**Kick-off memo: six-axis robot arm for spot welding**

Car-body plants and the line builders who equip them need a floor-mounted six-axis industrial robot arm that carries a spot-welding gun round a car body. They order it from our catalogue, with gun and supplies fitted. Our controller, in its own cabinet, already exists. We expect 3,000 robots a year.

**Work**
- Payload 165 kg, gun included, centred up to 300 mm ahead of the tool face. Reach 2,655 mm, from the first axis to the wrist centre.
- The wrist holds 900 N m about axes 4 and 5, and 450 N m about axis 6.
- At least 100°/s on axes 1 to 3 and 160°/s on axes 4 to 6.
- Axis 1 makes one full turn. With the gun's hose fitted, axis 5 moves ±100°, and axes 4 and 6 ±160°.
- Repeatability ±0.1 mm.
- If power fails, every axis holds its load in any pose.

**Interfaces**
- Tool face to ISO 9409-1-125-6-M10.
- A 4.5 kN servo gun, supplied through a 66 mm hose that may not bend tighter than three diameters. It takes 400 V and 150 A for a fifth of the time, cooling water and signals. Weld current must stay out of the arm.
- 400 V three-phase supply, 2.5 kW mean.

**Place**
- Concrete floor, weld spatter, IP54.
- Everything that stands still fits a 1.6 m circle.
- At most 1,650 kg complete.
- Lifted by fork truck, tines up to 160 × 60 mm. A robot set back in its place keeps its taught points.

We have the usual machine, sheet-metal, paint and assembly shops. Outside suppliers offer forging, moulding, every kind of casting, gear cutting, heat treatment, extrusion, springs, drives and bearings.

# The design

**1. What 165 kg asks of each axis**

The payload weighs 165 × 9.81 = 1,619 N. The wrist centre lies 215 mm behind the tool face, so the load acts 515 mm from axis 5: 834 N m.

| Axis | Demand, N m | Rated, N m | Motor × ratio | Speed |
|---|---|---|---|---|
| 1 | acceleration only | 4,500 | 30 × 183 | 130°/s |
| 2 | about 5,300 after balancing (estimate) | 5,300 | 30 × 208 | 115°/s |
| 3 | 1,619 × 1.815 = 2,940, plus about 1,200 of own weight (estimate) | 4,400 | 30 × 191 | 125°/s |
| 4, 5 | 900 | 1,200 | 12 × 130 or more | 180°/s |
| 6 | 450 | 600 | 12 × 92 | 260°/s |

Two motor sizes cover six axes. Bought cycloidal reducers with built-in main bearings carry each joint. Planetary gearboxes would usually need separate joint bearings, and their backlash counts directly against ±0.1 mm.

**2. Link lengths that give the reach**

The shoulder stands 312 mm ahead of axis 1, the lower arm is 1,075 mm long, and the forearm runs 225 mm up and 1,280 mm forward. With the lower arm 76° forward, 312 + 1,075 sin 76° + √(225² + 1,280²) = 2,655 mm. The 312 mm leaves room behind the shoulder for cables on axis 1. The 225 mm lets the lowest wrist motor lie above the axis 3 motor with about 5 mm between them.

**3. Springs carry what the shoulder motor cannot**

At 76° the payload alone loads axis 2 with 1,619 × 2.858 = 4,630 N m. The motors and reducer at the elbow, 108 kg, add 1,100 N m, which already exceeds 5,300. A counterweight 600 mm behind the shoulder would need over 900 kg, which breaks the mass limit.

Three nested coil springs in one can do it instead. They act through a rod on a 190 mm crank. Together they have 88 N/mm and are squeezed 326 mm at full lean: 28.7 kN, or about 5,450 N m. The rod's line passes close to the shoulder when the arm is upright, so the help grows with lean either way.

**4. Wrist motors at the elbow**

Three 12 kg motors at the wrist would add 36 × 9.81 × 1.28 = 452 N m to axis 2, which has nothing spare. They sit close above the elbow's axis and drive three concentric steel tubes through the forearm, of 65, 45 and 28 mm, with 1 mm between neighbours. Splines with tapered noses let the wrist plug on as a unit.

The outer tube drives the axis 4 reducer and the middle one drives axis 5 through a mitre pair. The inner one crosses the bend through a mitre pair, a 64:44 spur pair that steps 108 mm forward, and a second mitre pair. The wrist is therefore a differential, and the controller must add the coupled turns.

**5. A full turn with the cables in the middle**

The axis 1 motor stands 155 mm off the axis and turns a hollow reducer through a 24:100 gear pair. That frees an 87 mm tube for two bundles, which fill less than a third of it. They are clamped 630 mm above the tube's foot, so 185° of turn twists them about 290°/m.

A fixed stop would end the turn short of 360°, by the width of stop and buffer. A 20 mm plate swinging on a 60 mm pin tips over and allows 370°. Peak torque puts 11,000 / 0.29 = 38 kN on its head.

**6. Iron castings, with an aluminium forearm**

The base is cast iron. Turret, lower arm, elbow and wrist are ductile iron. Cored sand castings give closed sections with bosses in one piece, where welded boxes would need jigging and stress relief 3,000 times a year. The lower arm has an even 12 mm wall, so that corners freeze with the sides.

The forearm is aluminium A356. About 600 mm ahead of the elbow, the payload's weight bends it with 1,619 N × 1.195 m / 190,000 mm³ = 10 MPa. Axis 3's peak torque of 11,000 N m brings about 38 MPa, and sand-cast A356 bears about 60 MPa in fatigue once treated to T6. Stiffness and mass therefore decide, not strength.

**7. Gun, hose and weld current**

A 12 mm phenolic adapter, insulating collars and an insulating dowel separate gun and tool flange. The 66 mm hose runs outside the arm: 1,260 mm across axis 2, 1,500 mm round the elbow into a spring-return guide, and 1,650 mm from a ring on the forearm to the gun. Inside it run the same lines as through axis 1: two weld leads of 35 mm², an earth of 16 mm², the wires of the gun's motor and brake, two screened cables and two 14 mm water hoses. A 33 mm clamp holds them all in the base, so they lie loose in the hose. The gun's clamp sits on a tab bent 60° outward, so that the hose leaves it away from the wrist.

**8. Leads, earth and water**

Large motors get 6 mm² wires for 20 A, wrist motors 1.5 mm² for 8 A, as single flexible wires in sleeves, which take twist better than a thick jacketed cable. Each encoder has its own screened cable. That wires, cables and water hoses last at 290°/m isn't shown. Many robot cables are rated for 180°/m, so types rated for more must be chosen, or the free length raised, and then tested. Four D cells behind the rear panel keep the encoders' positions. Earth wires run from one bar to every motor, the panel, the base and the lower arm. Water enters through the base wall, outside the connector box, and the base has a drain.

**Making**
- Castings: sand-cast, the forearm then treated to T6, milled, drilled in jigs, painted. Paired bearing seats are bored in one set-up.
- Spur gears and pinions: 16MnCr5, hobbed, case-hardened, bores ground.
- Shafts: 42CrMo4, turned, any splines hobbed or broached.
- Brackets: laser-cut plate, bent where needed, then tumbled and coated.
- Floor plate: flame-cut, 1,130 mm across and 30 mm thick, on twelve M20 anchors.
- Bought: motors, reducers, ground mitre pairs, bearings, seals, connectors, hose guide and gun.

**Assembly and service**
1. Anchor the floor plate.
2. Join axis 1 reducer, cable tube, turret and base on the bench. Set them on two dowels and drive eight M20 bolts.
3. Fit the swinging stop, fork pockets and axis 1 motor, then axis 2 reducer, lower arm and motor.
4. Pin on the balancer, which is preloaded and held by a collar on its rod.
5. Add elbow, axis 3 motor, forearm with its tubes, and wrist motors.
6. Plug on the wrist. Add bend housing, axis 5 and 6 drives, and tool flange. Shims set each mitre mesh.
7. Draw in the harnesses, close the panel, then fit gun and hose.

Twenty-one plugs give each grease room a way in and out. End stops hit at speed are replaced.

**Check against the brief**
- Payload: to be tested. Axis 2 has no margin at its worst lean and axis 3 has 6%, both on estimated weights. Before release both loads must be worked out again from weighed parts; above 5,300 N m, axis 2 needs stiffer springs or a larger motor.
- Reach: met, 2,655 mm.
- Wrist torque: met, 1,200 and 600 N m.
- Speeds: met by the gearing at 4,000 rpm, with 115°/s at the slowest main axis and 180°/s at the wrist. Under full load they are to be tested.
- Travel: met with each axis moving alone. Axis 1 turns 370°; how long its wires, cables and water hoses bear that twist is to be tested. With the hose, axis 5 moves −125° to +115°, and axes 4 and 6 ±180°. Missed in two combinations: near +95° on axis 5 with axis 6 at +120°, and near −95° with axis 6 half a turn back at −60°, the hose clamp on the gun's side comes up to the forearm, and the controller must keep out. Before release, the clamp's stay must hold it farther forward, clear of the forearm.
- Hose radius, 198 mm: missed. I estimate 201 mm with each wrist axis moving alone, but 184 mm with two far out together, and the parked lie has a bend of about 160 mm. It needs a freer lie and a flexing test. It carries 400 V and water, so before release hose lengths and clamp angles must be worked out again until every bend keeps 198 mm; more slack will swing wider round the car body. The model doesn't have these changes yet: it still has the clamp's stay too far back, and the hose lengths and clamp angles that give the tight bends.
- Repeatability: to be tested.
- Holding without power: met. Brakes give 55 × 183 = 10,100 N m at axis 1, 55 × 208 = 11,400 at axis 2, 10,500 at axis 3, 1,560 or more at axes 4 and 5, and 1,100 at axis 6.
- Tool face: met, with six M10 threads on a 125 mm circle and its 80 mm pilot to H7.
- Gun supply: met, with 35 mm² weld leads from the base to the gun for a heating current of 150 × √0.2 = 67 A; IEC 60204-1 allows about 96 A for single wires in conduit.
- Insulation: to be tested.
- 400 V: met, with 400 V motors and a 500 V power inlet. Mean power of 2.5 kW: to be tested.
- IP54: to be tested, as are hose and gaiter under weld spatter.
- Concrete floor: the anchors are bonded 150 mm deep. Their pull in an emergency stop is still to be worked out.
- Floor circle: met, 1,400 mm over the fork pockets.
- Mass: 1,480 kg estimated, to be weighed.
- Fork tines: met, openings 188 × 88 mm. The pockets' strength in lifting is to be tested.
- Taught points after refitting: the dowels provide for it, to be tested.

design.py (build123d, millimetres) builds the pieces and their assembly, and ends with product, the parts list, where each made piece names the folder of its shop programs. Its other words: bodies: what moves as one, the first standing still; joins: how the copies of a body hold; joints: a tree, each at 0 in the pose drawn; stops: copies that meet at the end of a range; loops: pins that close a linkage; couples: gears, screws, belts and cables; followers: pushed along until they touch; springs: their two ends; cables: drawn only; order: each copy with the way it comes from, and how far; show: about six seconds of the product at work; stands: false if it is held, hung or bolted down; mounted: what a wall, door or bench holds; pushed: stays until it is moved on; yearly: how many are made in a year; spec: the ratings, loads, sizes and flows of such a product; drives: what moves each axis; tools: tool points with their payload; harnesses: wires and cables with their ends, holds and runs, cut to length; tolerances: datums, sizes and fits that matter, by piece. Part 1 of 6:

FILE: design.py
"""Six-axis industrial arm, 165 kg payload and 2,655 mm reach, dressed for spot welding.

Each link has a frame of its own: x forward, y to the robot's left, z up, as the link stands at the controller's zero pose.
"""
import math
from bisect import bisect
from collections import namedtuple
from functools import cache
from itertools import accumulate

from build123d import *


# ---------------------------------------------------------------- kinds of size

WAYS = {"+X": (1, 0, 0), "-X": (-1, 0, 0), "+Y": (0, 1, 0), "-Y": (0, -1, 0), "+Z": (0, 0, 1), "-Z": (0, 0, -1)}
PITCH = {4: 0.7, 5: 0.8, 6: 1, 8: 1.25, 10: 1.5, 12: 1.75, 16: 2, 20: 2.5}
CLEAR = {4: 4.5, 5: 5.5, 6: 6.6, 8: 9, 10: 11, 12: 13.5, 16: 17.5, 20: 24}
HEAD = {4: (7, 3), 5: (8.5, 4), 6: (10, 5), 8: (13, 6), 10: (16, 8), 12: (18, 10), 16: (24, 14), 20: (30, 17)}
STOCK, DRAFT, LEAD = 4, 2, 0.5  # machining stock on castings, their draft, lead-in chamfer
SLIP, PRESS, SHRINK = 0.04, 0.01, 0.03  # play off a pilot, k5 interference of a bearing, undersize of a pressed gear's bore
DRILL_POINT = 140
BACKLASH, MITRE_TIP, MITRE_ROOT = 0.06, 0.8, 1  # in modules; the mitre gears have stub teeth
SPLINE_PLAY, SHIM = 0.025, 0.5  # a flank; the middle one of the shims that set each mitre gear's mesh
CLOSING_SHIM = 1  # under a circlip, chosen after the mesh is set, to leave 0.05 of end play at most
DOWEL, LARGE_DOWEL = (10, 20), (16, 50)
DOWEL_SLOT = (DOWEL[0] + SLIP, DOWEL[0] + 1)  # width and length

Round = namedtuple("Round", "plane d inner top bottom spots lead")  # a milled ring, seat or bore
Pad = namedtuple("Pad", "plane width length top")  # a milled flat
Holes = namedtuple("Holes", "plane spots d depth thread sink reamed pointed spare", defaults=(0, None, False, True, False))
Slot = namedtuple("Slot", "plane width length depth")
Groove = namedtuple("Groove", "plane d width depth")  # for an O-ring of bore d
Bolts = namedtuple("Bolts", "plane spots d length grip")  # plane: the tapped face; the heads bear grip above it
# Radius and height, from the bottom up; necks (outside) and reliefs (inside) are diameter, from, to
Turned = namedtuple("Turned", "outside inside grooves threads necks reliefs", defaults=((), (), (), (), ()))
Gear = namedtuple("Gear", "module teeth start end")
Key = namedtuple("Key", "width height length depth")
Bearing = namedtuple("Bearing", "bore outside width split")
Motor = namedtuple("Motor", "square flange length pilot circle screw shaft reach key tap cap rotor socket")
Socket = namedtuple("Socket", "kind plug depth rise reach")
Reducer = namedtuple("Reducer", "case carrier input key case_bolts taps torque grams")
Clamp = namedtuple("Clamp", "bore width height length pitch screw screw_length")
Inlet = namedtuple("Inlet", "length hole pitch")
Buffer = namedtuple("Buffer", "d length core seat screw_length")


def facing(way, x=0, y=0, z=0, turn=0):
    """A plane through a point that looks along an axis, turned about that axis."""
    plane = Plane((x, y, z), (0, 1, 0) if way[1] == "X" else (1, 0, 0), WAYS[way])
    return Plane(plane.location * Rot(0, 0, turn))


def polar(r, angle, about=(0, 0)):
    return about[0] + r * math.cos(math.radians(angle)), about[1] + r * math.sin(math.radians(angle))


def circle(d, count, start=0, about=(0, 0)):
    return [polar(d / 2, start + 360 * k / count, about) for k in range(count)]


def groups(d, count, each, step):
    return [polar(d / 2, 360 * g / count + (k - (each - 1) / 2) * step) for g in range(count) for k in range(each)]


def grid(across, along=0):
    return [(u, v) for u in sorted({-across / 2, across / 2}) for v in sorted({-along / 2, along / 2})]


def oblong(u0, u1, v0, v1, r=0):
    return [(u0, v0, r), (u1, v0, r), (u1, v1, r), (u0, v1, r)]


def square(width, length, r=0):
    return oblong(-width / 2, width / 2, -length / 2, length / 2, r)


def shifted(corners, u, v=0):
    return [(c[0] + u, c[1] + v, *c[2:]) for c in corners]


def trough(half, height):
    return [(-half, height), (-half, 0), (half, 0), (half, height)]


def hat(half, height, lip):
    return [(s * x, z) for s in (-1, 1) for x, z in ((half, 0), (half, height), (half + lip, height))[::s]]


def steps(start, *lands, bore=False, lead=LEAD):
    """The outline of a stepped shaft or bore from (diameter, end) of each land, every outer corner chamfered."""
    way, points = -1 if bore else 1, []
    for k, (d, end) in enumerate(lands):
        first = k == 0 or way * (d - lands[k - 1][0]) > 2 * lead
        last = k == len(lands) - 1 or way * (d - lands[k + 1][0]) > 2 * lead
        ramp = 2 if abs(d - lands[k - 1][0]) <= 2 * lead else 0
        points += [(d / 2 - way * lead, start), (d / 2, start + lead)] if first else [(d / 2, start + ramp)]
        points += [(d / 2, end - lead), (d / 2 - way * lead, end)] if last else [(d / 2, end)]
        start = end
    return points


def bores(start, *lands):
    return steps(start, *lands, bore=True)


def tapered(points, length, drop):
    """A shaft's outline with a long lead-in at its last end."""
    r, end = points[-2][0], points[-1][1]
    return [*points[:-2], (r, end - math.copysign(length, end - points[0][1])), (r - drop, end)]


def moved_to(plane, spot):
    return Plane(plane.location * Pos(*spot))


def faced(plane, d, inner=0, top=STOCK + 1, spots=((0, 0),)):
    return Round(plane, d, inner, top, 0, spots, 0)


def bored(plane, d, depth, cored=None, spots=((0, 0),), lead=1):
    return Round(plane, d, d - 2 * STOCK if cored is None else cored, 0, -depth, spots, lead)


def threaded(plane, spots, d, thread, depth=None):
    return Holes(plane, spots, d, depth or thread + math.ceil(2 * PITCH[d]), thread)


def spare_taps(plane, spots, d, thread, depth=None):
    """Threads for the user's equipment, whose mouths lie open to the hand."""
    return threaded(plane, spots, d, thread, depth)._replace(spare=True)


def tapped(bolts, through=0):
    reach = through + math.ceil(2.5 * PITCH[bolts.d]) if through else bolts.length - bolts.grip + math.ceil(1.6 * PITCH[bolts.d])
    return threaded(bolts.plane, bolts.spots, bolts.d, reach)


def cleared(bolts, plane=None, depth=None, sink=None):
    return Holes(plane or bolts.plane.offset(bolts.grip), bolts.spots, CLEAR[bolts.d], (depth or bolts.grip) + 1, sink=sink and (HEAD[bolts.d][0] + 2, sink))


def dowel_hole(plane, depth=DOWEL[1] / 2 + 1):
    return Holes(plane, [(0, 0)], DOWEL[0], depth, reamed=True)


def dowel_slot(plane, r, angle, depth=DOWEL[1] / 2 + 1):
    """Beside a pilot a dowel only clocks the joint: its free half stands in a slot that points at the pilot."""
    return Slot(Plane(plane.location * Rot(0, 0, angle) * Pos(r, 0)), *DOWEL_SLOT, depth)


def zero_mark(plane):
    return Holes(plane, [(0, 0)], 3, 2)


def stop_bolts(face, spots, buffer):
    return Bolts(face.offset(-buffer.seat), spots, 16, buffer.screw_length, buffer.seat + buffer.length)


def stop_seats(bolts, buffer, cored=0):
    return [bored(bolts.plane.offset(buffer.seat), buffer.core, buffer.seat, cored, bolts.spots), tapped(bolts)]


def keyseat(key, shaft, at):
    return Slot(facing("+X", shaft / 2, 0, at, 90), key.width, key.length + 0.2, key.depth)


def clamp_bolts(plane, clamp):
    return Bolts(plane, grid(0, clamp.pitch), clamp.screw, clamp.screw_length, clamp.height)


def clamp_seat(plane, clamp):
    return [Pad(plane, clamp.length + 14, clamp.width + 14, STOCK + 1), tapped(clamp_bolts(plane, clamp))]


def meshed(phase, teeth, toward, mate_teeth, mate_toward):
    """The angle of a mate's first tooth; toward is where each wheel meets the other."""
    return mate_toward - (phase - toward) * teeth / mate_teeth + 180 / mate_teeth


# ---------------------------------------------------------------- axes and pose

SHOULDER_X, SHOULDER_Z, LOWER_ARM, ELBOW_RISE, FOREARM, WRIST_LENGTH = 312, 670, 1075, 225, 1280, 215
J1, J2, J3, J5 = -20, -59, -65, 6
RANGES = {"J1": (-185, 185), "J2": (-60, 76), "J3": (-80, 180), "J4": (-360, 360), "J5": (-125, 125), "J6": (-360, 360)}
PLATE_D, PLATE_T = 1130, 30
PLATE_CHAMFER = 1

TURRET = Pos(0, 0, PLATE_T) * Rot(0, 0, 180)
BASE = TURRET * Rot(0, 0, -J1)
ARM = TURRET * Pos(SHOULDER_X, 0, SHOULDER_Z) * Rot(0, J2, 0)
FORE = ARM * Pos(0, 0, LOWER_ARM) * Rot(0, -J3, 0) * Pos(0, 0, ELBOW_RISE)
WRIST = FORE * Pos(FOREARM, 0, 0)
HAND = WRIST * Rot(0, -J5, 0)
TOOL = HAND * Pos(WRIST_LENGTH, 0, 0)
SHOULDER = SHOULDER_X, SHOULDER_Z

# ---------------------------------------------------------------- bought units

KEY_5, KEY_6, KEY_8, KEY_10 = Key(5, 5, 12, 3), Key(6, 6, 16, 3.5), Key(8, 7, 18, 4), Key(10, 8, 18, 5)  # DIN 6885 A
BEARINGS = {"6002": Bearing(15, 32, 9, 23), "6005": Bearing(25, 47, 12, 32), "6007": Bearing(35, 62, 14, 48), "6008": Bearing(40, 68, 15, 54),
            "6012": Bearing(60, 95, 18, 77), "6301": Bearing(12, 37, 12, 24), "6802": Bearing(15, 24, 5, 20), "6826": Bearing(130, 165, 18, 147),
            "6910": Bearing(50, 72, 12, 61)}
# Bore, outside, width. Needles run straight on a hardened and ground journal
MITRE_NEEDLES, EYE_NEEDLES, EYE_SEAL, ROD_WIPER, NEEDLE_PLAY = (18, 24, 16), (40, 50, 30), (40, 50, 4), (40, 50, 5), 0.03
SHIMS, SNAP_RING = {15: (15.1, 21, SHIM), 35: (35.1, 45, SHIM)}, (21.5, 25, 1.2)  # DIN 988; SB 24
# Bore, outside, width. Every shaft that leaves a grease room has a spring-loaded lip seal, which goes on over a mounting sleeve
LIP_SEALS = {"Tube": (95, 115, 12), "Gear case": (65, 85, 10), "Nose": (60, 95, 10), "Sleeve": (50, 65, 7)}
J6_CAP = (25, 7)  # it shuts the bore of the J6 carrier, and the tool flange holds it in
# An end stop is urethane on a steel core that stands in a bored seat: 56 kN of peak drive force bend the core with 310 MPa, a third of what it bears.
# The larger one of J1 has 350 MPa under the 80 kN at which the swinging stop has given way. A stop that was hit at speed is changed
BUFFER, J1_BUFFER = Buffer(60, 38, 36, 20, 80), Buffer(70, 60, 50, 50, 130)
# Groove, thickness, outside: DIN 471, but for the 15, a snap ring SW 15 without lugs, which turns inside the SB 24
CIRCLIPS = {15: (14.4, 1.2, 17.9), 25: (23.9, 1.2, 31), 35: (33, 1.5, 42)}
NUTS = {20: (30, 18)}
WASHERS = {5: (5.5, 18, 2.5), 8: (9, 28, 4), 10: (10.5, 28, 4), 12: (13.5, 44, 4), 20: (21, 37, 3)}
FOREARM_WASHER, EARTH_WASHER, LUG_T = (13, 24, 2.5), (8.4, 15, 0.8), 1
LARGE = Motor(174, 20, 265, 114.3, 200, 12, 35, 79, Key(10, 8, 50, 5), 12, 110, 98, Socket("M40", 46, 17, 29, 37))
SMALL = Motor(130, 13, 205, 110, 145, 8, 24, 40, Key(8, 7, 25, 4), 8, 90, 70, Socket("M23", 28, 13, 20, 28))
CAP_LENGTH, SHAFT_COLLAR, SOCKET_BACK = 45, 8, 35
GROOVES = {2: (2.6, 1.55), 3: (4, 2.4)}  # width and depth for an O-ring's cord
RINGS = {"Large motor": (124, 3), "Wrist motor": (116, 3), "J1": (352, 3), "J2": (358, 3), "J3": (275, 3), "J4": (170, 3), "J5": (175, 3), "J6": (135, 3), "Forearm": (170, 3),
         "J5 cap": (170, 3), "J1 carrier": (100, 3), "J2 carrier": (175, 3), "J3 carrier": (124, 3), "J4 carrier": (124, 3), "J5 carrier": (125, 2)}  # bore and cord
CARRIER_FACES = {"J1": facing("-Z", z=93), "J2": facing("-Z", z=70), "J3": facing("-Z", z=65), "J4": facing("-Z", z=70), "J5": facing("+Z", z=-40)}  # sealed faces
J5_CAP_FACE = facing("-Z", z=20)
RATIOS = {"J1": 44, "J2": 208, "J3": 191, "J4": 64, "J5": 64, "J6": 100}  # of the reducers
MAIN_CLAMP, ARM_CLAMP = Clamp(33, 62, 44, 30, 46, 5, 50), Clamp(25, 62, 42, 26, 46, 5, 50)  # their liners press the bundles
HOSE_D = 66  # the dress hose
HOSE_CLAMP = Clamp(HOSE_D - 1, 112, 100, 50, 92, 8, 110)  # its liner presses the hose

# ---------------------------------------------------------------- floor plate and base

ANCHORS, ANCHOR_LENGTH = circle(1050, 12, 20), 80
FOOT, FOOT_T, BASE_TOP, BASE_ROOF = (640, 610), 32, 215, 180
FOOT_BOLTS = Bolts(facing("+Z"), grid(570, 376) + grid(390, 546), 20, 60, FOOT_T + 3)
FOOT_DOWELS = [(295, 0), (-290, 120)]  # a robot that is set back on its plate keeps its taught points
BASE_BODY = [(u * x, v * y, 50) for u, v, turn in ((1, 1, 1), (-1, 1, -1), (-1, -1, 1), (1, -1, -1)) for x, y in ((262, 125), (135, 240))[::turn]]
BASE_NECK = [(0, 100), (230, 100), (226, 205, 12), (175, 208), (174, BASE_TOP + STOCK), (0, BASE_TOP + STOCK)]
BASE_GUSSET, GUSSET_T, GUSSET_ANGLE = [(200, 10), (408, 10), (400, 105, 20), (350, 120, 20), (325, 165, 20), (200, 172)], 36, 44
BASE_ROOM = [(0, 100), (202, 100), (200, BASE_ROOF + 2, 20), (160, BASE_ROOF + 2), (158, BASE_ROOF - STOCK), (71, BASE_ROOF - STOCK),
             (71, BASE_TOP + STOCK), (69, 260), (0, 260)]
DUCT_X, DUCT_Y, DUCT_Z, DUCT, DUCT_WINDOW = -325, -45, 110, (200, 200), (140, 120)
FORK_Z, FORK_ROOM, FORK_AT, FORK_TUBE, STRAP_T = 100, (276, 550), (260, 520), (200, 100, 6, 130), 20
FORK_BOLTS = Bolts(facing("+Z", z=FORK_Z), grid(100, 548) + grid(240, 548), 12, 40, STRAP_T)
STRAP = [(25, 252, 10), (150, 252, 10), (335, 410, 30), (335, 600, 15), (185, 600, 15), (185, 440, 30), (25, 300, 15)]
J1_CARRIER_BOLTS = Bolts(facing("-Z", z=BASE_TOP), groups(250, 6, 3, 16), 16, 60, BASE_TOP - BASE_ROOF)
J1_SPIGOT = 150
BOX, BOX_T, BOX_Y, BOX_LIPS, PANEL_T, TONGUE_T = (350, 180, 110), 3, -105, (28, 16), 5, 5
BOX_SEAM, PANEL_GASKET_T, PANEL_GAP = 0.4, 2, 1.6
BOX_BOLTS = Bolts(facing("-X", DUCT_X, DUCT_Y, DUCT_Z), grid(166, 120), 8, 20, BOX_T)
TONGUE_BOLTS = Bolts(BOX_BOLTS.plane, [(-25, 71), (25, 71)], 8, 20, BOX_T + TONGUE_T)
FRAME_EARTH = Bolts(BOX_BOLTS.plane, [(-83, 0)], 8, 16, BOX_T + EARTH_WASHER[2] + LUG_T)  # it holds only the base's earth lug
BOX_HATS = [hat(size / 2, BOX[2] - BOX_T, lip) for size, lip in zip(BOX, BOX_LIPS)]
BOX_RELIEF = 2 * BOX_T + 1  # so far from a bend, walls and lips widen to shut the corners
BOX_RIM, BOX_MOUTH = [size + 2 * lip for size, lip in zip(BOX, BOX_LIPS)], [size + 2 * (BOX_RELIEF - BOX_T) for size in BOX[:2]]
BOX_WINDOW = shifted(square(*DUCT_WINDOW, 25), DUCT_Y - BOX_Y)
BOX_HOLES = shifted(BOX_BOLTS.spots + TONGUE_BOLTS.spots + FRAME_EARTH.spots, DUCT_Y - BOX_Y)
BOX_NUT, BOX_NUT_Z, BOX_NUT_PITCH = (16, 20, 18), 52, 60  # two M12 in each end wall for the user's equipment: shank, its length, thread
BOX_NUTS = [facing(side, 0, v, BOX_NUT_Z).offset(BOX[0] / 2) for side in ("+X", "-X") for _, v in grid(0, BOX_NUT_PITCH)]
TONGUE, TONGUE_WIDTH, TONGUE_AT = [(0, 36), (0, 0), (236, 0)], 116, (DUCT_X - BOX_T - TONGUE_T, DUCT_Y, 64)
TONGUE_CLAMPS = [(150, -26), (218, 26)]  # of arm harness and gun supply
TONGUE_DROP = TONGUE_AT[2] - DUCT_Z + TONGUE_BOLTS.spots[0][1]
TONGUE_TAPS = [tap for x, y in TONGUE_CLAMPS for tap in shifted(grid(0, MAIN_CLAMP.pitch), x, -y)]
# Water stays out of the connector box: its hose joints lie in the base's wall, and the base drains by a notch under its foot, 45 mm below the box's window
WATER_AT, WATER_FLANGE, WATER_WAYS, WATER_HOLE, WATER_SHANK, WATER_HOSE = facing("-X", -275, 100, 100), (44, 92), grid(0, 32), 24, 22, 14
WATER_BOLTS, DRAIN = Bolts(WATER_AT, grid(0, 74), 8, 20, 8), Pad(facing("-Z", 0, 290, 5), 24, 70, 5)
PANEL_X = DUCT_X - BOX[2] - PANEL_GAP
PANEL = facing("-X", PANEL_X - PANEL_T, BOX_Y, DUCT_Z)
PANEL_BOLTS = Bolts(PANEL.offset(-PANEL_T - PANEL_GAP), grid(BOX_RIM[0] - 24, 120) + [(u, v) for u in (-120, 0, 120) for _, v in grid(0, BOX_RIM[1] - 12)], 5, 12, PANEL_T + PANEL_GAP)
SIZE_16B, SIZE_24B = Inlet(113, 86, 103), Inlet(140, 112, 130)  # heavy-duty bulkhead housings
INLET_WIDTH, INLET_HEIGHT, INLET_HOLE, INLET_PITCH, INLET_BACK = 43, 29, 35, 32, 15
INLETS = {"Power": (45, SIZE_24B), "Signal": (-15, SIZE_16B), "Gun supply": (105, SIZE_24B)}
INLET_BOLTS = Bolts(PANEL, [spot for u, size in INLETS.values() for spot in shifted(grid(INLET_PITCH, size.pitch), u)], 4, 10, 5)
BATTERY_AT, BATTERY_BOX, CELL, CELLS = (-110, 15), (78, 78), (33, 61), grid(36, 36)  # four IEC R20 cells
BATTERY_HOLES = grid(92, 70)
BATTERY_BOLTS = Bolts(PANEL, shifted(BATTERY_HOLES, *BATTERY_AT), 4, 10, 5)
BATTERY_LID_BOLT = Bolts(PANEL.offset(BATTERY_BOLTS.grip), [BATTERY_AT], 4, 10, 3)
EARTH_BOLT = Bolts(facing("+X", PANEL_X, BOX_Y, DUCT_Z), [(-65, 60)], 8, 16, EARTH_WASHER[2] + LUG_T)
PANEL_TAPS = [(INLET_BOLTS.d, INLET_BOLTS.spots + BATTERY_BOLTS.spots), (EARTH_BOLT.d, [(u, -v) for u, v in EARTH_BOLT.spots])]
EARTH_BAR, EARTH_WAYS, EARTH_PITCH = (14, 130, 12), 10, 10  # on the box's back wall
EARTH_BAR_BOLTS = Bolts(facing("-X", DUCT_X - BOX_T, -235, DUCT_Z), grid(0, 116), 5, 16, EARTH_BAR[2])
EARTH_BAR_TAPS = shifted(EARTH_BAR_BOLTS.spots, EARTH_BAR_BOLTS.plane.origin.Y - BOX_Y)
PANEL_OUTLINE = square(*BOX_RIM, 6)
PANEL_WINDOWS = [*(shifted(square(INLET_HOLE, size.hole, 3), u) for u, size in INLETS.values()), shifted(square(*BATTERY_BOX, 8), *BATTERY_AT)]
# The swinging stop lets J1 pass one turn. It lies with one heel on a milled pad, its round head still 33 mm above the buffer's underside; the buffer's steel sleeve tips it onto the other.
# It holds J1's peak torque (38 kN at the head). In a crash its neck bends at 50 to 80 kN and takes 3 kJ, the loaded arm at 80 degrees a second; pin and base bear more
LATCH_AT, LATCH_T, LATCH_PLAY, LATCH_SWING, LATCH_PIN_D, LATCH_SEAT = facing("+X", 268, 0, 90), 20, 1, 30, 60, 68
LATCH_REACH, LATCH_HEAD, LATCH_DROP, LATCH_TOE, LATCH_WASHER = 182, 25, 52, 160, (22, 72, 6)
LATCH_SIDE = [(*polar(LATCH_TOE, LATCH_SWING, polar(LATCH_DROP, LATCH_SWING - 90)), 4), (*polar(LATCH_TOE, LATCH_SWING, polar(LATCH_DROP - 22, LATCH_SWING - 90)), 8), (29, 58, 16),
              *((*polar(LATCH_HEAD / math.cos(math.radians(half)), angle, (0, LATCH_REACH)), r) for angle, half, r in ((-55, 15, 8), (25, 65, LATCH_HEAD)))]
LATCH = [(0, -LATCH_DROP / math.cos(math.radians(LATCH_SWING)), 70), *LATCH_SIDE, *((-u, v, r) for u, v, r in LATCH_SIDE[::-1])]
LATCH_BORE, LATCH_PRESS = LATCH_PIN_D + 0.6, 0.04
LATCH_PIN = Turned(steps(-LATCH_SEAT, (LATCH_PIN_D + LATCH_PRESS, LATCH_T + LATCH_PLAY), lead=1))
LATCH_BOLT = Bolts(Plane.XY.offset(LATCH_T + LATCH_PLAY), [(0, 0)], 20, 35, LATCH_WASHER[2])
LATCH_BOSS, HEEL_PADS = oblong(192, LATCH_AT.origin.X + 2 * STOCK - 1, -80, 80, 8), [facing("+Z", 280, side * 146, LATCH_AT.origin.Z - LATCH_DROP) for side in (1, -1)]
STRAP_HOLES = [spot for spot in FORK_BOLTS.spots if min(spot) > 0]
PLATE_CUTS = [tapped(FOOT_BOLTS, PLATE_T), Holes(Plane.XY, ANCHORS, CLEAR[20], PLATE_T + 1), Holes(Plane.XY, FOOT_DOWELS, LARGE_DOWEL[0], PLATE_T + 2, reamed=True)]
BASE_CUTS = [Pad(facing("-Z"), FOOT[0] + 60, FOOT[1] + 40, STOCK + 1), faced(facing("-Z", z=BASE_ROOF), 326, 120),
             faced(facing("+Z", z=BASE_TOP), 370, 120), bored(facing("+Z", z=BASE_TOP), J1_SPIGOT, 12),
             faced(facing("+Z", z=FOOT_T), 42, spots=FOOT_BOLTS.spots), cleared(FOOT_BOLTS, facing("+Z", z=FOOT_T)),
             cleared(J1_CARRIER_BOLTS, facing("+Z", z=BASE_TOP)),
             *(Pad(facing("+Z", 0, side * 280, FORK_Z), 340, 66, STOCK + 1) for side in (1, -1)), tapped(FORK_BOLTS),
             Pad(facing("-X", DUCT_X, DUCT_Y, DUCT[1] / 2), DUCT[0] + 40, DUCT[1] + 40, 2 * STOCK + 1), tapped(BOX_BOLTS), tapped(TONGUE_BOLTS), tapped(FRAME_EARTH),
             *(Pad(moved_to(LATCH_AT, (side * 39, 15)), 98, 136, 2 * STOCK + 1) for side in (1, -1)), bored(LATCH_AT, LATCH_PIN_D, LATCH_SEAT, 0),
             *(faced(plane, 38) for plane in HEEL_PADS), zero_mark(facing("+Z", 0, -195, 207)), DRAIN,
             Pad(WATER_AT, 70, 124, 2 * STOCK + 1), Holes(WATER_AT, WATER_WAYS, WATER_HOLE, 56), tapped(WATER_BOLTS),
             Holes(facing("-Z"), [(x, -y) for x, y in FOOT_DOWELS], LARGE_DOWEL[0], FOOT_T + 5, reamed=True)]

# ---------------------------------------------------------------- J1 and the turret

TABLE_Z, J1_MOTOR_Z, J1_BEARING_Z, SEAL_Z = 300, 430, 372, 408
J1_PINION, J1_GEAR = Gear(2.5, 24, 52, 82), Gear(2.5, 100, 0, 25)
J1_OFFSET, J1_GEAR_Z = J1_GEAR.module * (J1_PINION.teeth + J1_GEAR.teeth) / 2, 342
J1_PILOT, J1_SLEEVE, TUBE_SEAL = 340, 112, LIP_SEALS["Tube"]
J1_CASE_BOLTS = Bolts(facing("-Z", z=TABLE_Z), circle(400, 24, 7.5), 12, 50, 30)
J1_MOTOR = facing("+Z", 0, -J1_OFFSET, J1_MOTOR_Z)
J1_PINION_BLANK = Turned(steps(0, (52, J1_PINION.start), (65, J1_PINION.end)), bores(0, (LARGE.shaft, J1_PINION.end)))
# An end washer bridges its gear's bore, clear of the shaft's end, and is hardened to bear the screw's preload; that of J1 fills the bore with a spigot
END_SPIGOT = J1_PINION.end - (LARGE.reach - SHAFT_COLLAR) - 1
END_RIMS = {**{d: steps(0, WASHERS[d][1:], lead=0.2) for d in (5, 8)}, 12: steps(-END_SPIGOT, (LARGE.shaft - 0.2, 0), WASHERS[12][1:])}
END_WASHERS = {d: Turned(rim, [(WASHERS[d][0] / 2, z) for _, z in (rim[0], rim[-1])]) for d, rim in END_RIMS.items()}
J1_GEAR_SEAT = (130 + PRESS, 30, 48)  # of the bearing: diameter, from, to
J1_GEAR_BLANK = Turned(steps(0, (255, J1_GEAR.end), (142, J1_GEAR_SEAT[1]), J1_GEAR_SEAT[::2]), bores(0, (J1_SLEEVE - SHRINK, J1_GEAR_SEAT[2])))
TUBE_BORE, TUBE_LENGTH = 87, 216  # the two bundles fill a third of it; they enter by a bell mouth and glide on a PTFE coat
CABLE_TUBE = Turned(steps(0, (132, 8), (TUBE_SEAL[0], TUBE_LENGTH), lead=1),
                    [(TUBE_BORE / 2 + flare, z) for flare, z in ((5, 0), (2, 2.5), (0, 8), (0, TUBE_LENGTH - 8), (1, TUBE_LENGTH - 1.5), (2, TUBE_LENGTH))])
TUBE_BOLTS = Bolts(facing("-Z", z=BASE_TOP - 8), circle(118, 4, 45), 6, 20, 8)
CABLE_TUBE_CUTS = [cleared(TUBE_BOLTS, facing("-Z"))]
# The tube's cover is a gaiter that turns with the turret. It leaves the bundles free up to their clamps on the mast, 630 mm above the tube's foot
TUBE_COVER, GAITER_D, GAITER_TOP = (170, 116, 12), 98, 815
TUBE_COVER_BOLTS = Bolts(facing("+Z", z=SEAL_Z + STOCK), grid(150), 5, 20, TUBE_COVER[2])
J1_STOP_FACE, J1_STOP_CORE = facing("-Z", -290, 0, TABLE_Z), J1_BUFFER.core - 2 * STOCK
J1_STOP_BOLT, J1_STOP_RIB = stop_bolts(J1_STOP_FACE, [(0, 0)], J1_BUFFER), oblong(J1_STOP_FACE.origin.X, -200, -24, 24, 8)

TABLE = [(0, TABLE_Z - STOCK), (217, TABLE_Z - STOCK), (219, TABLE_Z + 2), (275, TABLE_Z + 2, 5), (275, 335, 8), (255, 338, 6), (250, 353, 8),
         (172, 356, 12), (158, 392, 14), (104, 394, 6), (98, SEAL_Z + STOCK), (0, SEAL_Z + STOCK)]
GEAR_ROOM = [(0, 280), (166, 280), (166, 336, 8), (137, 340), (135, J1_BEARING_Z + 2, 6), (96, J1_BEARING_Z + 2), (94, J1_BEARING_Z - STOCK), (76, J1_BEARING_Z - STOCK),
             (76, 393), (51, 393), (51, 430), (0, 430)]
TURRET_PARTING, J2_MOTOR_Y, J2_CASE_Y, J2_ARM_Y = 30, -10, 120, 190
MOTOR_RECESS = [(0, -50), (142, -50), (136, J2_MOTOR_Y - STOCK, 4), (0, J2_MOTOR_Y - STOCK)]
DRUM = [(0, -45), (172, -45, 14), (221, 12, 30), (222, TURRET_PARTING), (219, J2_CASE_Y + STOCK), (0, J2_CASE_Y + STOCK)]
DRUM_ROOM = [(0, -70), (50, -70), (53, J2_MOTOR_Y - STOCK), (53, 20), (196, 20, 22), (196, 56, 10), (171, 56), (171, J2_CASE_Y + 2 * STOCK), (168, 170), (0, 170)]
NECK, NECK_Y = [(108, 312, 20), (238, 312, 20), (272, 380, 60), (392, 448, 120), (440, 560, 30), (180, 680, 30), (112, 600, 60)], (-110, 108)
# The neck is a closed box, whose right wall flares out to a wide foot on the table; its core is held, and the hollow drains, through a window
NECK_FOOT, NECK_FLARE, NECK_WALL, NECK_WINDOW = (-70, 350), 14, 22, oblong(192, 234, 364, 446, 20)
NECK_SIDE = Plane((0, *NECK_FOOT), (1, 0, 0), (0, *polar(1, 180 - NECK_FLARE)))
NECK_POCKET = [(132, 402, 10), (168, 402, 10), (188, 364, 10), (238, 364, 10), (258, 402, 30), (335, 446, 4), (212, 460, 100), (132, 536, 5)]
STOP_R, STOP_ANGLES = 250, (-43, 137)
HORNS = [[(*polar(185, a - 26, SHOULDER), 8), (*polar(STOP_R + 56, a, SHOULDER), 31), (*polar(185, a + 26, SHOULDER), 8)] for a in STOP_ANGLES]
TRUNNION, BALANCER_Y, CAN_HALF, EAR_T, BUSH_FLANGE = (-335, 690), 200, 140, 50, 2
INNER_EAR, OUTER_EAR = BALANCER_Y - CAN_HALF - BUSH_FLANGE, BALANCER_Y + CAN_HALF + BUSH_FLANGE
POST_TOP = 735
POST = [(-225, 315, 14), (-112, 315, 14), (-150, 480, 200), (-115, POST_TOP, 20), (-392, POST_TOP + 8, 52), (-388, 645, 60), (-305, 540, 80), (-300, 420, 60)]
POST_POCKET = [(-275, 435, 16), (-168, 435, 16), (-172, 500, 100), (-148, 706, 16), (-272, 708, 16), (-280, 560, 100)]
POST_RIB = oblong(-222, -192, 330, 700), [(40, 320), (-115, 320), (-112, 372, 20), (-5, 620, 200), (40, 680)]
OUTRIGGER, OUTRIGGER_ROOM = oblong(-250, -70, 304, 410, 22), oblong(-228, -92, 215, 300, 18)
OUTRIGGER_PLAN = [(-260, 30), (-165, 30), (-60, 160), (-60, 360), (-260, 360)]
OUTRIGGER_POCKET, MOTOR_POCKET = [(-226, 68, 14), (-160, 68, 14), (-94, 150, 14), (-94, 195, 14), (-226, 195, 14)], oblong(-74, 74, -74, 25, 24)
MOTOR_PASSAGE = oblong(-74, 74, -5, 75, 10)  # from the pinion's pocket to the centre gear's room
BRACKET_BOLTS = Bolts(facing("+Y", -160, OUTER_EAR, 357), grid(130, 56), 16, 60, 35)
BRACKET_DOWELS = grid(140)  # they take the balancer's pull off the screws
J2_MOTOR, J2_CASE = facing("-Y", SHOULDER_X, J2_MOTOR_Y, SHOULDER_Z), facing("+Y", SHOULDER_X, J2_CASE_Y, SHOULDER_Z)
J2_PILOT, J2_CASE_BOLTS = 350, Bolts(J2_CASE, circle(392, 24, 7.5), 12, 50, 30)
J2_STOP_BOLTS = stop_bolts(J2_CASE, [polar(STOP_R, -a) for a in STOP_ANGLES], BUFFER)
PIN_D, PIN_SPOTS = 40, circle(62, 4, 45)
INNER_PIN = Bolts(facing("-Y", TRUNNION[0], INNER_EAR - EAR_T, TRUNNION[1]), PIN_SPOTS, 6, 20, 8)
OUTER_PIN = Bolts(facing("+Y", TRUNNION[0], OUTER_EAR + EAR_T, TRUNNION[1]), PIN_SPOTS, 6, 20, 8)
MAST_BOLTS = Bolts(facing("+Z", -165, 33, POST_TOP + 8), grid(50), 12, 25, 6)
# The mast holds both bundles over the J1 axis, back to back and above the J1 motor, where a straight driver reaches their clamps
MAST_T, MAST_HALF, MAST_Y, MAST_AXIS = MAST_BOLTS.grip, 42, -38, -MAST_BOLTS.plane.origin.X
MAST_FOOT = [(MAST_Y, 20), (MAST_Y, 0), (18, 0)]
MAST = [(-MAST_HALF, 19), (MAST_HALF, 19), (100, 80, 20), (MAST_AXIS + 35, 80, 8), (MAST_AXIS + 35, 155, 8), (60, 155, 60), (-MAST_HALF, 110, 20)]
MAST_CLAMPS = [facing("-Y", MAST_AXIS, MAST_Y, 102, 90), facing("+Y", MAST_AXIS, MAST_Y + MAST_T, 137, -90), facing("-Y", -8, MAST_Y, 70, 235)]
SHELF_BOLTS = Bolts(facing("+Z", 70, 212, 368), grid(60), 12, 25, 8)
SHELF, SHELF_SPOT, SHELF_ANGLE = [(-46, -18, 8), (46, -18, 8), (80, 70, 12), (25, 135, 12), (-10, 110, 12), (-46, 20, 12)], (35, 90), 45
SHELF_CLAMP, SHELF_TAPS = facing("+Z", *SHELF_SPOT, SHELF_BOLTS.grip, SHELF_ANGLE), circle(ARM_CLAMP.pitch, 2, SHELF_ANGLE + 90, SHELF_SPOT)
# Every reducer has a grease port on its input side and one on its output side, which stays open while new grease is pumped through
J1_PLUGS = [facing("+Z", -20, 118, 398), facing("-Y", 0, -251, 380)]
J2_PLUGS = [facing("-Y", SHOULDER_X, J2_MOTOR_Y, SHOULDER_Z + side * 112) for side in (1, -1)]
TABLE_PADS, TABLE_PAD_TAPS = [facing("-Y", x, -268, 346) for x in (-142.5, 132.5)], [(u, 0) for u in (-25, 0, 25)]  # for the user's equipment


def motor_bolts(plane, motor):
    return Bolts(plane, circle(motor.circle, 4, 45), motor.screw, 35 if motor is LARGE else 25, motor.flange)


def plug_hole(plane, depth, thread=15):
    return threaded(plane, [(0, 0)], 12, thread, depth)


TURRET_CUTS = [faced(J1_CASE_BOLTS.plane, 446, 320), bored(J1_CASE_BOLTS.plane, J1_PILOT, 24), faced(facing("-Z", z=J1_BEARING_Z), 200, 140),
               bored(facing("-Z", z=J1_BEARING_Z), BEARINGS["6826"].outside, BEARINGS["6826"].width, 152), tapped(J1_CASE_BOLTS),
               Pad(J1_MOTOR, 220, 220, STOCK + 1), bored(J1_MOTOR, LARGE.pilot, 8), tapped(motor_bolts(J1_MOTOR, LARGE)),
               bored(facing("+Z", z=SEAL_Z + STOCK), TUBE_SEAL[1], TUBE_SEAL[2] + 1, 102),
               Pad(SHELF_BOLTS.plane, 112, 56, STOCK + 1), tapped(SHELF_BOLTS), faced(J1_PLUGS[0], 34), *(plug_hole(p, 28) for p in J1_PLUGS),
               faced(J1_STOP_FACE, 98), *stop_seats(J1_STOP_BOLT, J1_BUFFER, J1_STOP_CORE), tapped(TUBE_COVER_BOLTS),
               Pad(MAST_BOLTS.plane, 100, 54, STOCK + 1), tapped(MAST_BOLTS),
               faced(J2_CASE, 450, 330), faced(J2_CASE, 150, spots=[polar(STOP_R - 20, -a) for a in STOP_ANGLES]), bored(J2_CASE, J2_PILOT, 52), tapped(J2_CASE_BOLTS), *stop_seats(J2_STOP_BOLTS, BUFFER),
               Pad(BRACKET_BOLTS.plane, 210, 130, STOCK + 1), tapped(BRACKET_BOLTS), Holes(BRACKET_BOLTS.plane, BRACKET_DOWELS, LARGE_DOWEL[0], 30, reamed=True, pointed=False),
               faced(facing("+Y", TRUNNION[0], INNER_EAR, TRUNNION[1]), 100),
               faced(J2_MOTOR, 271, 90, STOCK + 3), bored(J2_MOTOR, LARGE.pilot, 8), tapped(motor_bolts(J2_MOTOR, LARGE)), *(plug_hole(p, 36) for p in J2_PLUGS),
               faced(INNER_PIN.plane, 100), bored(INNER_PIN.plane, PIN_D, EAR_T + 0.5, 0), tapped(INNER_PIN), faced(J1_PLUGS[1], 34),
               *(cut for plane in TABLE_PADS for cut in (Pad(plane, 98, 48, STOCK + 1), spare_taps(plane, TABLE_PAD_TAPS, 12, 20)))]

# ---------------------------------------------------------------- balancer

BRACKET = [(-255, 304, 22), (-65, 304, 22), (-65, 410, 40), (-235, 590, 150), (-290, 760, 52), (-408, 715, 52), (-275, 470, 150)]
BRACKET_CLAMP = facing("+Y", -232, OUTER_EAR + 45, 497)
BRACKET_CUTS = [Pad(facing("-Y", -195, OUTER_EAR, 415), 300, 250, STOCK + 1), Pad(facing("-Y", -280, OUTER_EAR, 635), 280, 250, STOCK + 1),
                faced(OUTER_PIN.plane, 100), bored(OUTER_PIN.plane, PIN_D, EAR_T + 0.5, 0), tapped(OUTER_PIN),
                faced(BRACKET_BOLTS.plane.offset(BRACKET_BOLTS.grip), 30, spots=BRACKET_BOLTS.spots), cleared(BRACKET_BOLTS), *clamp_seat(BRACKET_CLAMP, HOSE_CLAMP),
                Holes(facing("-Y", *BRACKET_BOLTS.plane.origin), BRACKET_DOWELS, LARGE_DOWEL[0], 42, reamed=True)]
CRANK, EYE_T, EYE_D, EYE_REACH, ROD_D, BUSH_D, BUSH_LENGTH = 190, 38, 74, 68, 40, 46, 20
CRANK_Y = (BALANCER_Y + EYE_T / 2 + BUSH_FLANGE, 265)
CAN_D, CAN_BORE, CAN_REAR, CAN_BAND, CAN_FLOOR, CAN_FRONT = 260, 232, -112, 298, 320, 352
ROD_PIN_AT = polar(CRANK, 180 - J2, SHOULDER)
BALANCER_LENGTH = math.dist(TRUNNION, ROD_PIN_AT)
CAN = TURRET * Pos(TRUNNION[0], BALANCER_Y, TRUNNION[1]) * Rot(0, math.degrees(math.asin((TRUNNION[1] - ROD_PIN_AT[1]) / BALANCER_LENGTH)), 0)
CAN_SHELL = [(0, CAN_REAR - STOCK), (CAN_D / 2, CAN_REAR - STOCK), (CAN_D / 2, CAN_BAND), (CAN_D / 2 + 2, CAN_BAND + 4), (CAN_D / 2 + 2, 337, 14), (50, 347), (46, CAN_FRONT + STOCK), (0, CAN_FRONT + STOCK)]
# Wire, outside, active coils, and the step of its seats on piston and floor. Together 88 N/mm: 14.2 kN with the arm upright, 28.8 kN and 5,480 N m
# at 76 degrees forward, where the coils keep the gaps of EN 13906 between ground ends. With 165 kg 300 mm ahead of the flange, J2 is left with 5,300 N m at most
SPRINGS = {"Outer": (22, 216, 7.25, 0), "Middle": (17, 164, 9.5, 5), "Inner": (13, 122, 12.75, 10)}
SPRING_SEATS = [(outside / 2 + play, CAN_FLOOR + step - back) for _, outside, _, step in SPRINGS.values() for play, back in ((2, 5), (1.5, 0))]
CAN_ROOM = [(0, -183), (110, -180), (110, -88), (CAN_BORE / 2, -78), (CAN_BORE / 2, CAN_FLOOR - 18), *SPRING_SEATS, (36, SPRING_SEATS[-1][1], 6),
            (34, 275), (19, 275), (19, 410), (0, 411)]
LID_BOLTS = Bolts(facing("-X", CAN_REAR), circle(243, 8, 22.5), 6, 20, 8)
LID = [(0, 38), (70, 36, 200), (112, 30, 18), (114, 10), (CAN_D / 2 - 0.5, 10, 3), (CAN_D / 2, -STOCK), (104, -STOCK), (102, 21, 12), (68, 27, 190), (0, 29)]
LID_CUTS = [faced(facing("-Z"), 280, 180), faced(facing("+Z", z=LID_BOLTS.grip), 270, 228, top=3), cleared(LID_BOLTS, facing("+Z", z=LID_BOLTS.grip))]
CAN_SIDES = [facing("+Y", y=CAN_HALF), facing("-Y", y=-CAN_HALF)]
CAN_NOSE = facing("+X", CAN_FRONT)
CAN_CUTS = [faced(LID_BOLTS.plane, 290, 190), tapped(LID_BOLTS), faced(CAN_NOSE, 110), bored(CAN_NOSE, BUSH_D, 78),
            *(cut for side in CAN_SIDES for cut in (faced(side, 100), bored(side, BUSH_D, 30, 0)))]
ROD_LENGTH, PISTON_T = 474, 20
PISTON_X = BALANCER_LENGTH - EYE_REACH - ROD_LENGTH
ROD = Turned(steps(-42, (20, 0), (ROD_D - 0.06, ROD_LENGTH), (20, ROD_LENGTH + 28), lead=1.5), threads=((20, -42, -17), (20, ROD_LENGTH + 28, ROD_LENGTH + 4)))
PISTON = Turned(steps(-PISTON_T, (216, 0), (170, 5), (128, 10), (94, 16), lead=1), bores(-PISTON_T, (20.5, 0), (42, 16)))  # a step centres each spring
SPRING_FREE, SPRING_FITTED = 565, CAN_FLOOR - PISTON_X
BUSH_PRESS = 0.08  # a bush's bore is left as much larger, since it closes in its seat
BUSH = Turned(steps(-BUSH_LENGTH, (BUSH_D + BUSH_PRESS, 0), (56, BUSH_FLANGE - 0.2)), bores(-BUSH_LENGTH, (PIN_D + BUSH_PRESS, BUSH_FLANGE - 0.2)))
GUIDE_COLLAR, GUIDE_FRONT = 64, 22  # the collar takes a grease nipple and the rod's wiper
GUIDE_BUSH = Turned(steps(-75, (BUSH_D + BUSH_PRESS, 0), (GUIDE_COLLAR, GUIDE_FRONT)), bores(-75, (ROD_D + BUSH_PRESS, GUIDE_FRONT - ROD_WIPER[2]), (ROD_WIPER[1], GUIDE_FRONT)))
GUIDE_NIPPLE = facing("+Y", 0, GUIDE_COLLAR / 2, 9)
GUIDE_BUSH_CUTS = [threaded(GUIDE_NIPPLE, [(0, 0)], 8, 10, 15)]
PIN_HEAD, CRANK_PIN_REACH = Plane.XY.offset(INNER_PIN.grip), CRANK_Y[1] - BALANCER_Y
PIN, CRANK_PIN = (Turned(steps(-length, (PIN_D - 0.02, 0), (80, INNER_PIN.grip), lead=1)) for length in (EAR_T + BUSH_FLANGE + BUSH_LENGTH, CRANK_PIN_REACH + EYE_T / 2 + 1))
# Each pin's grease way opens in the middle of its bearing, on the unloaded side
PIN_CUTS, CRANK_PIN_CUTS = ([cleared(INNER_PIN, PIN_HEAD), threaded(PIN_HEAD, [(0, 0)], 8, 11, reach + 11), Holes(facing(side, z=-reach).offset(PIN_D / 2), [(0, 0)], 4, PIN_D / 2)]
                            for side, reach in (("+X", EAR_T + BUSH_FLANGE + BUSH_LENGTH / 2), ("-X", CRANK_PIN_REACH)))
EYE_END, EYE_THREAD, EYE_RELIEF = facing("-X", -EYE_REACH), 32, (22, 7)  # the counterbore takes the run-out of the rod's thread
EYE_CUTS = [faced(facing("-Z", z=-EYE_T / 2), 84, top=8), faced(facing("+Z", z=EYE_T / 2), 84, top=8), bored(facing("+Z", z=EYE_T / 2), EYE_NEEDLES[1] - PRESS, EYE_T + 1, 0),
            faced(EYE_END, 56, top=6), threaded(EYE_END, [(0, 0)], 20, EYE_THREAD, 35)._replace(sink=EYE_RELIEF)]

# ---------------------------------------------------------------- lower arm

ARM_PARTING, J3_ARM_Y, ARM_FACE = 262, 235, 330
ARM_WALL = 12  # even all round, so that the corners freeze with the sides; it has 45 MPa under the peak torque of J2 and the balancer
# along the arm, back edge, front edge, inner face, outer face, fullness
ARM_ROWS = [(0, -172, 176, 228, 286, 5), (90, -150, 194, 218, 300, 5), (180, -102, 200, 210, 314, 5), (280, -70, 198, 206, 322, 5), (470, -60, 192, 205, 325, 5),
            (720, -76, 181, 212, 325, 5), (860, -106, 173, 226, 323, 5), (970, -138, 165, 240, 318, 5), (1075, -152, 154, 248, 311, 5)]
HUB = [(0, J2_ARM_Y - STOCK), (143, J2_ARM_Y - STOCK), (145, 222, 8), (184, 222, 12), (185, ARM_PARTING), (184, 294, 22), (0, 294)]
HEAD_OF_ARM = [(0, J3_ARM_Y - STOCK), (116, J3_ARM_Y - STOCK), (117, 242), (164.5, 242, 8), (165, ARM_PARTING), (163, 318, 20), (0, 318)]
HUB_DISH = [(0, 288), (92, 284, 10), (98, 244), (132, 244), (137, 296, 6), (160, 345), (0, 345)]
HEAD_DISH = [(0, 312), (62, 310, 8), (68, 283), (102, 283), (106, 298), (126, 300, 4), (140, 345), (0, 345)]
HUB_HOLLOW, HEAD_HOLLOW = [(0, 170), (77, 170), (73, 261, 25), (0, 261)], [(0, 215), (47, 215), (45, 261, 12), (0, 261)]
J2_SPIGOT, J3_SPIGOT = 160, 100
J2_ARM_BOLTS = Bolts(facing("+Y", y=J2_ARM_Y), groups(230, 3, 7, 13.5), 16, 80, 51)
J3_ARM_BOLTS = Bolts(facing("+Y", 0, J3_ARM_Y, LOWER_ARM), groups(170, 3, 5, 18), 16, 70, 45)
CRANK_LUG = [(-130, -95), (-276, 0, 46), (-120, 105)]
ROD_PIN = Bolts(facing("+Y", -CRANK, CRANK_Y[1]), PIN_SPOTS, 6, 20, 8)
J2_LUG = [(*polar(r, a), 12) for r, a in ((232, 42), (335, 42), (330, 52), (285, 68), (232, 68))]
J2_FINGER = [(*polar(r, a), 10) for r, a in ((233, 41.2), (276, 41.2), (276, 68.8), (233, 68.8))]
J3_LUGS = [[(*polar(r, a, (0, LOWER_ARM)), 10) for r, a in ((inner, start), (outer, start), (outer, start + 28), (inner, start + 28))]
           for inner, outer, start in ((180, 228, -109), (176, 218, -161.5))]  # one for each end of J3
J3_HORN = [(*polar(r, a, (0, LOWER_ARM)), 8) for r, a in ((130, -185), (212, -159), (212, -136), (130, -112))]
CABLE_SLOTS, CABLE_SLOT = [(62, 325), (45, 745)], (52, 140)
CORE_HOLES, CORE_HOLE, CORE_HOLE_Y = [(65, 350), (65, 745)], 60, 202
ARM_CLAMPS = [facing("+Y", 50, ARM_FACE, 205, 90), facing("+Y", 35, ARM_FACE, 860, 90)]
SADDLE, SADDLE_AT = (220, 54, 12), facing("+Y", 45, ARM_FACE, 635)
SADDLE_BOLTS = Bolts(SADDLE_AT, grid(150), 8, 25, SADDLE[2])
SADDLE_LEAN = -12  # the clamp leans with the hose, toward the back of the elbow
SADDLE_TAPS = circle(HOSE_CLAMP.pitch, 2, SADDLE_LEAN)

ARM_EARTH = EARTH_BOLT._replace(plane=facing("+Y", 118, ARM_FACE, 300), spots=[(0, 0)])
ARM_BOSS = facing("+Y", 90, ARM_FACE, 912)
HUB_PLUGS = [facing("+Y", y=285), facing("+Y", 0, 309, LOWER_ARM)]  # the grease outlets of J2 and J3
ARM_CUTS = [faced(facing("-Y", y=J2_ARM_Y), 310, 130), bored(facing("-Y", y=J2_ARM_Y), J2_SPIGOT, 10, 150), faced(facing("-Y", 0, J3_ARM_Y, LOWER_ARM), 244, 70),
            bored(facing("-Y", 0, J3_ARM_Y, LOWER_ARM), J3_SPIGOT, 10, 90), faced(facing("-Y", -CRANK, CRANK_Y[0]), 80),
            *(cut for x, z in CORE_HOLES for cut in (faced(facing("-Y", x, CORE_HOLE_Y, z), 90), bored(facing("-Y", x, CORE_HOLE_Y, z), CORE_HOLE, 12))),
            faced(J2_ARM_BOLTS.plane.offset(J2_ARM_BOLTS.grip), 264, 196), cleared(J2_ARM_BOLTS), faced(J3_ARM_BOLTS.plane.offset(J3_ARM_BOLTS.grip), 204, 136), cleared(J3_ARM_BOLTS),
            faced(ROD_PIN.plane, 84, top=32), bored(ROD_PIN.plane, PIN_D, CRANK_Y[1] - CRANK_Y[0] + 1, 0), tapped(ROD_PIN),
            *(cut for plane in ARM_CLAMPS for cut in clamp_seat(plane, ARM_CLAMP)), Pad(SADDLE_AT, 200, 56, STOCK + 1), tapped(SADDLE_BOLTS, 22),
            faced(ARM_EARTH.plane, 34), tapped(ARM_EARTH, 22), faced(ARM_BOSS, 38), spare_taps(ARM_BOSS, [(0, 0)], 10, 14, 26),
            *(cut for plane in HUB_PLUGS for cut in (faced(plane, 34), plug_hole(plane, plane.origin.Y - ARM_PARTING + 5)))]

# ---------------------------------------------------------------- elbow and forearm

J3_MOTOR_Y, J3_CASE_Y, ELBOW_PARTING, CASE_REAR, CASE_FRONT, CASE_TOP, CASE_SIDE = 70, 170, 100, 135, 270, 145, 155
J3_MOTOR, J3_CASE = facing("-Y", 0, J3_MOTOR_Y, -ELBOW_RISE), facing("+Y", 0, J3_CASE_Y, -ELBOW_RISE)
J3_PILOT, J3_CASE_BOLTS = 270, Bolts(J3_CASE, circle(300, 16, 11.25), 12, 50, 30)
J3_STOP = (198, 8)  # radius and angle
J3_STOP_BOLT = stop_bolts(J3_CASE, [polar(J3_STOP[0], -J3_STOP[1])], BUFFER)
ELBOW_DRUM = [(0, J3_MOTOR_Y - STOCK), (120, J3_MOTOR_Y - STOCK), (123, J3_MOTOR_Y + 2), (165, 78, 18), (166, ELBOW_PARTING), (164, J3_CASE_Y + STOCK), (0, J3_CASE_Y + STOCK)]
ELBOW_ROOM = [(0, 20), (51, 20), (53, J3_MOTOR_Y - STOCK), (53, 98), (131, 98, 14), (131, J3_CASE_Y + STOCK), (129, 215), (0, 215)]
GEAR_CASE = [(150, 140, 34), (-145, 140, 34), (-145, -10, 40), (-78, -145, 30), (150, -145, 40)]
CASE_ROOM = [(130, 120, 45), (-128, 120, 45), (-128, 10, 40), (-58, -128, 40), (130, -128, 30)]
ELBOW_WEB = [(0, -375, 30), (170, -325, 90), (242, -170, 60), (236, -30, 20), (150, -30, 20), (100, -85, 30), (0, -85, 20)]
# A haunch carries the gear case's floor and rear wall down onto the web and the rim of the J3 drum
ELBOW_HAUNCH, HAUNCH_T = [(-30, -140), (90, -215), (90, -140)], 85
PINION, J45_GEAR, J6_GEAR = Gear(2, 30, 0, 22), Gear(2, 62, 0, 18), Gear(2, 40, 0, 18)
MOTOR_ANGLES = {"J4": 43, "J5": 137, "J6": 270}
INPUT_GEARS = {"J4": J45_GEAR, "J5": J45_GEAR, "J6": J6_GEAR}
GEAR_X = {"J4": 229, "J5": 189, "J6": 160}
MOTOR_SPOTS = {j: polar(PINION.module * (PINION.teeth + g.teeth) / 2, MOTOR_ANGLES[j]) for j, g in INPUT_GEARS.items()}
WRIST_MOTORS = {j: facing("-X", CASE_REAR, *spot) for j, spot in MOTOR_SPOTS.items()}
PINION_SEAT = 33
PINIONS = {"J4": PINION._replace(start=84, end=106), "J5": PINION._replace(start=44, end=66), "J6": PINION._replace(start=14, end=36)}
# The long J4 pinion has a ball bearing under its teeth, which slides onto a pin in the gear case's front wall
PINION_PIN_D, PINION_PIN_SEAT, PINION_PIN_AT = 14, 11, facing("-X", 253, *MOTOR_SPOTS["J4"])
PINION_PIN_LANDS = PINION_PIN_D + SHRINK, BEARINGS["6301"].bore - SLIP / 2  # the shank is always tight in its hole, the journal always loose in the bearing
PINION_PIN = Turned(tapered(steps(-PINION_PIN_SEAT, (PINION_PIN_LANDS[0], 2), (PINION_PIN_LANDS[1], 19)), 3, 1))
PINION_BEARING_Z = PINIONS["J4"].end - BEARINGS["6301"].width
PINION_MOUTHS = {j: [(30, PINION_BEARING_Z), (37 - PRESS, g.end)] if j == "J4" else [(33, g.end)] for j, g in PINIONS.items()}
PINION_BLANKS = {j: Turned(steps(0, (44, g.start), (64, g.end)), bores(0, (SMALL.shaft, PINION_SEAT), *PINION_MOUTHS[j])) for j, g in PINIONS.items()}
TUBES = {"J4": (60, 65, 47, 246, 285, 940), "J5": (40, 45, 30, 203, 244, 895), "J6": (25, 28, 12, 157, 201, 850)}  # seat, outside, bore, rear, shoulder, front
NOSE_SEAT, NOSE_BEARING_X = facing("+X", 935), 906  # a seal shuts the J4 reducer's grease room, and the bearing behind it holds the three tubes in line
CASE_SEAL_SEAT = facing("-X", TUBES["J4"][4])  # a seal ahead of the rear bearing shuts the gear case
GEAR_BLANKS = {"J4": Turned(steps(0, (128, 18), (76, 38)), bores(0, (68 - PRESS, 15), (60 - SHRINK, 38))),
               "J5": Turned(steps(0, (128, 18), (58, 37), (50, 40)), bores(0, (47 - PRESS, 12), (40 - SHRINK, 40))),
               "J6": Turned(steps(0, (84, 18), (40, 27), (31.5, 29)), bores(0, (25 - SHRINK, 29)))}
GEAR_KEYS = {"J4": 257.5, "J5": 216, "J6": 174}
TUBE_KEYS = {"J4": KEY_8, "J5": KEY_8, "J6": KEY_5}
# The wrist plugs onto the tubes by involute splines with tapered noses, which enter one after the other: J4, J5, J6
SPLINES = {"J4": Gear(1, 49, -60, -20), "J5": Gear(1, 32, 383, 415), "J6": Gear(0.7, 19, 427, 450)}
SPLINE_DEPTHS, CHIP_ROOM = {"J4": 35, "J5": 30, "J6": 20}, 6
FOREARM_PILOT, FOREARM_FRONT, J4_PILOT = 150, 965, 160
FOREARM_FLANGE_T = 26
FOREARM_BOLTS = Bolts(facing("+X", CASE_FRONT), groups(240, 4, 3, 22), 12, 45, FOREARM_FLANGE_T + FOREARM_WASHER[2])  # 55 kN each: 180 MPa under a hard washer
FOREARM_BACK = faced(FOREARM_BOLTS.plane.offset(FOREARM_FLANGE_T), 280, 211, top=6)
DOWEL_SPOTS = {"Forearm": (120, 135), "J5": (56, 157), "J6": (33, 0)}  # radius and angle
FOREARM_DOWEL = -moved_to(FOREARM_BOLTS.plane, polar(*DOWEL_SPOTS["Forearm"]))
ELBOW_TOP = Bolts(facing("+Z", 189, 0, CASE_TOP), grid(67, 90), 10, 20, 8)
STAY_ANGLE, STAY_T, STAY_PITCH, STAY_SPOT = 22, 8, 34, (258, -42)  # the stay crosses the lower arm's plane where that never comes
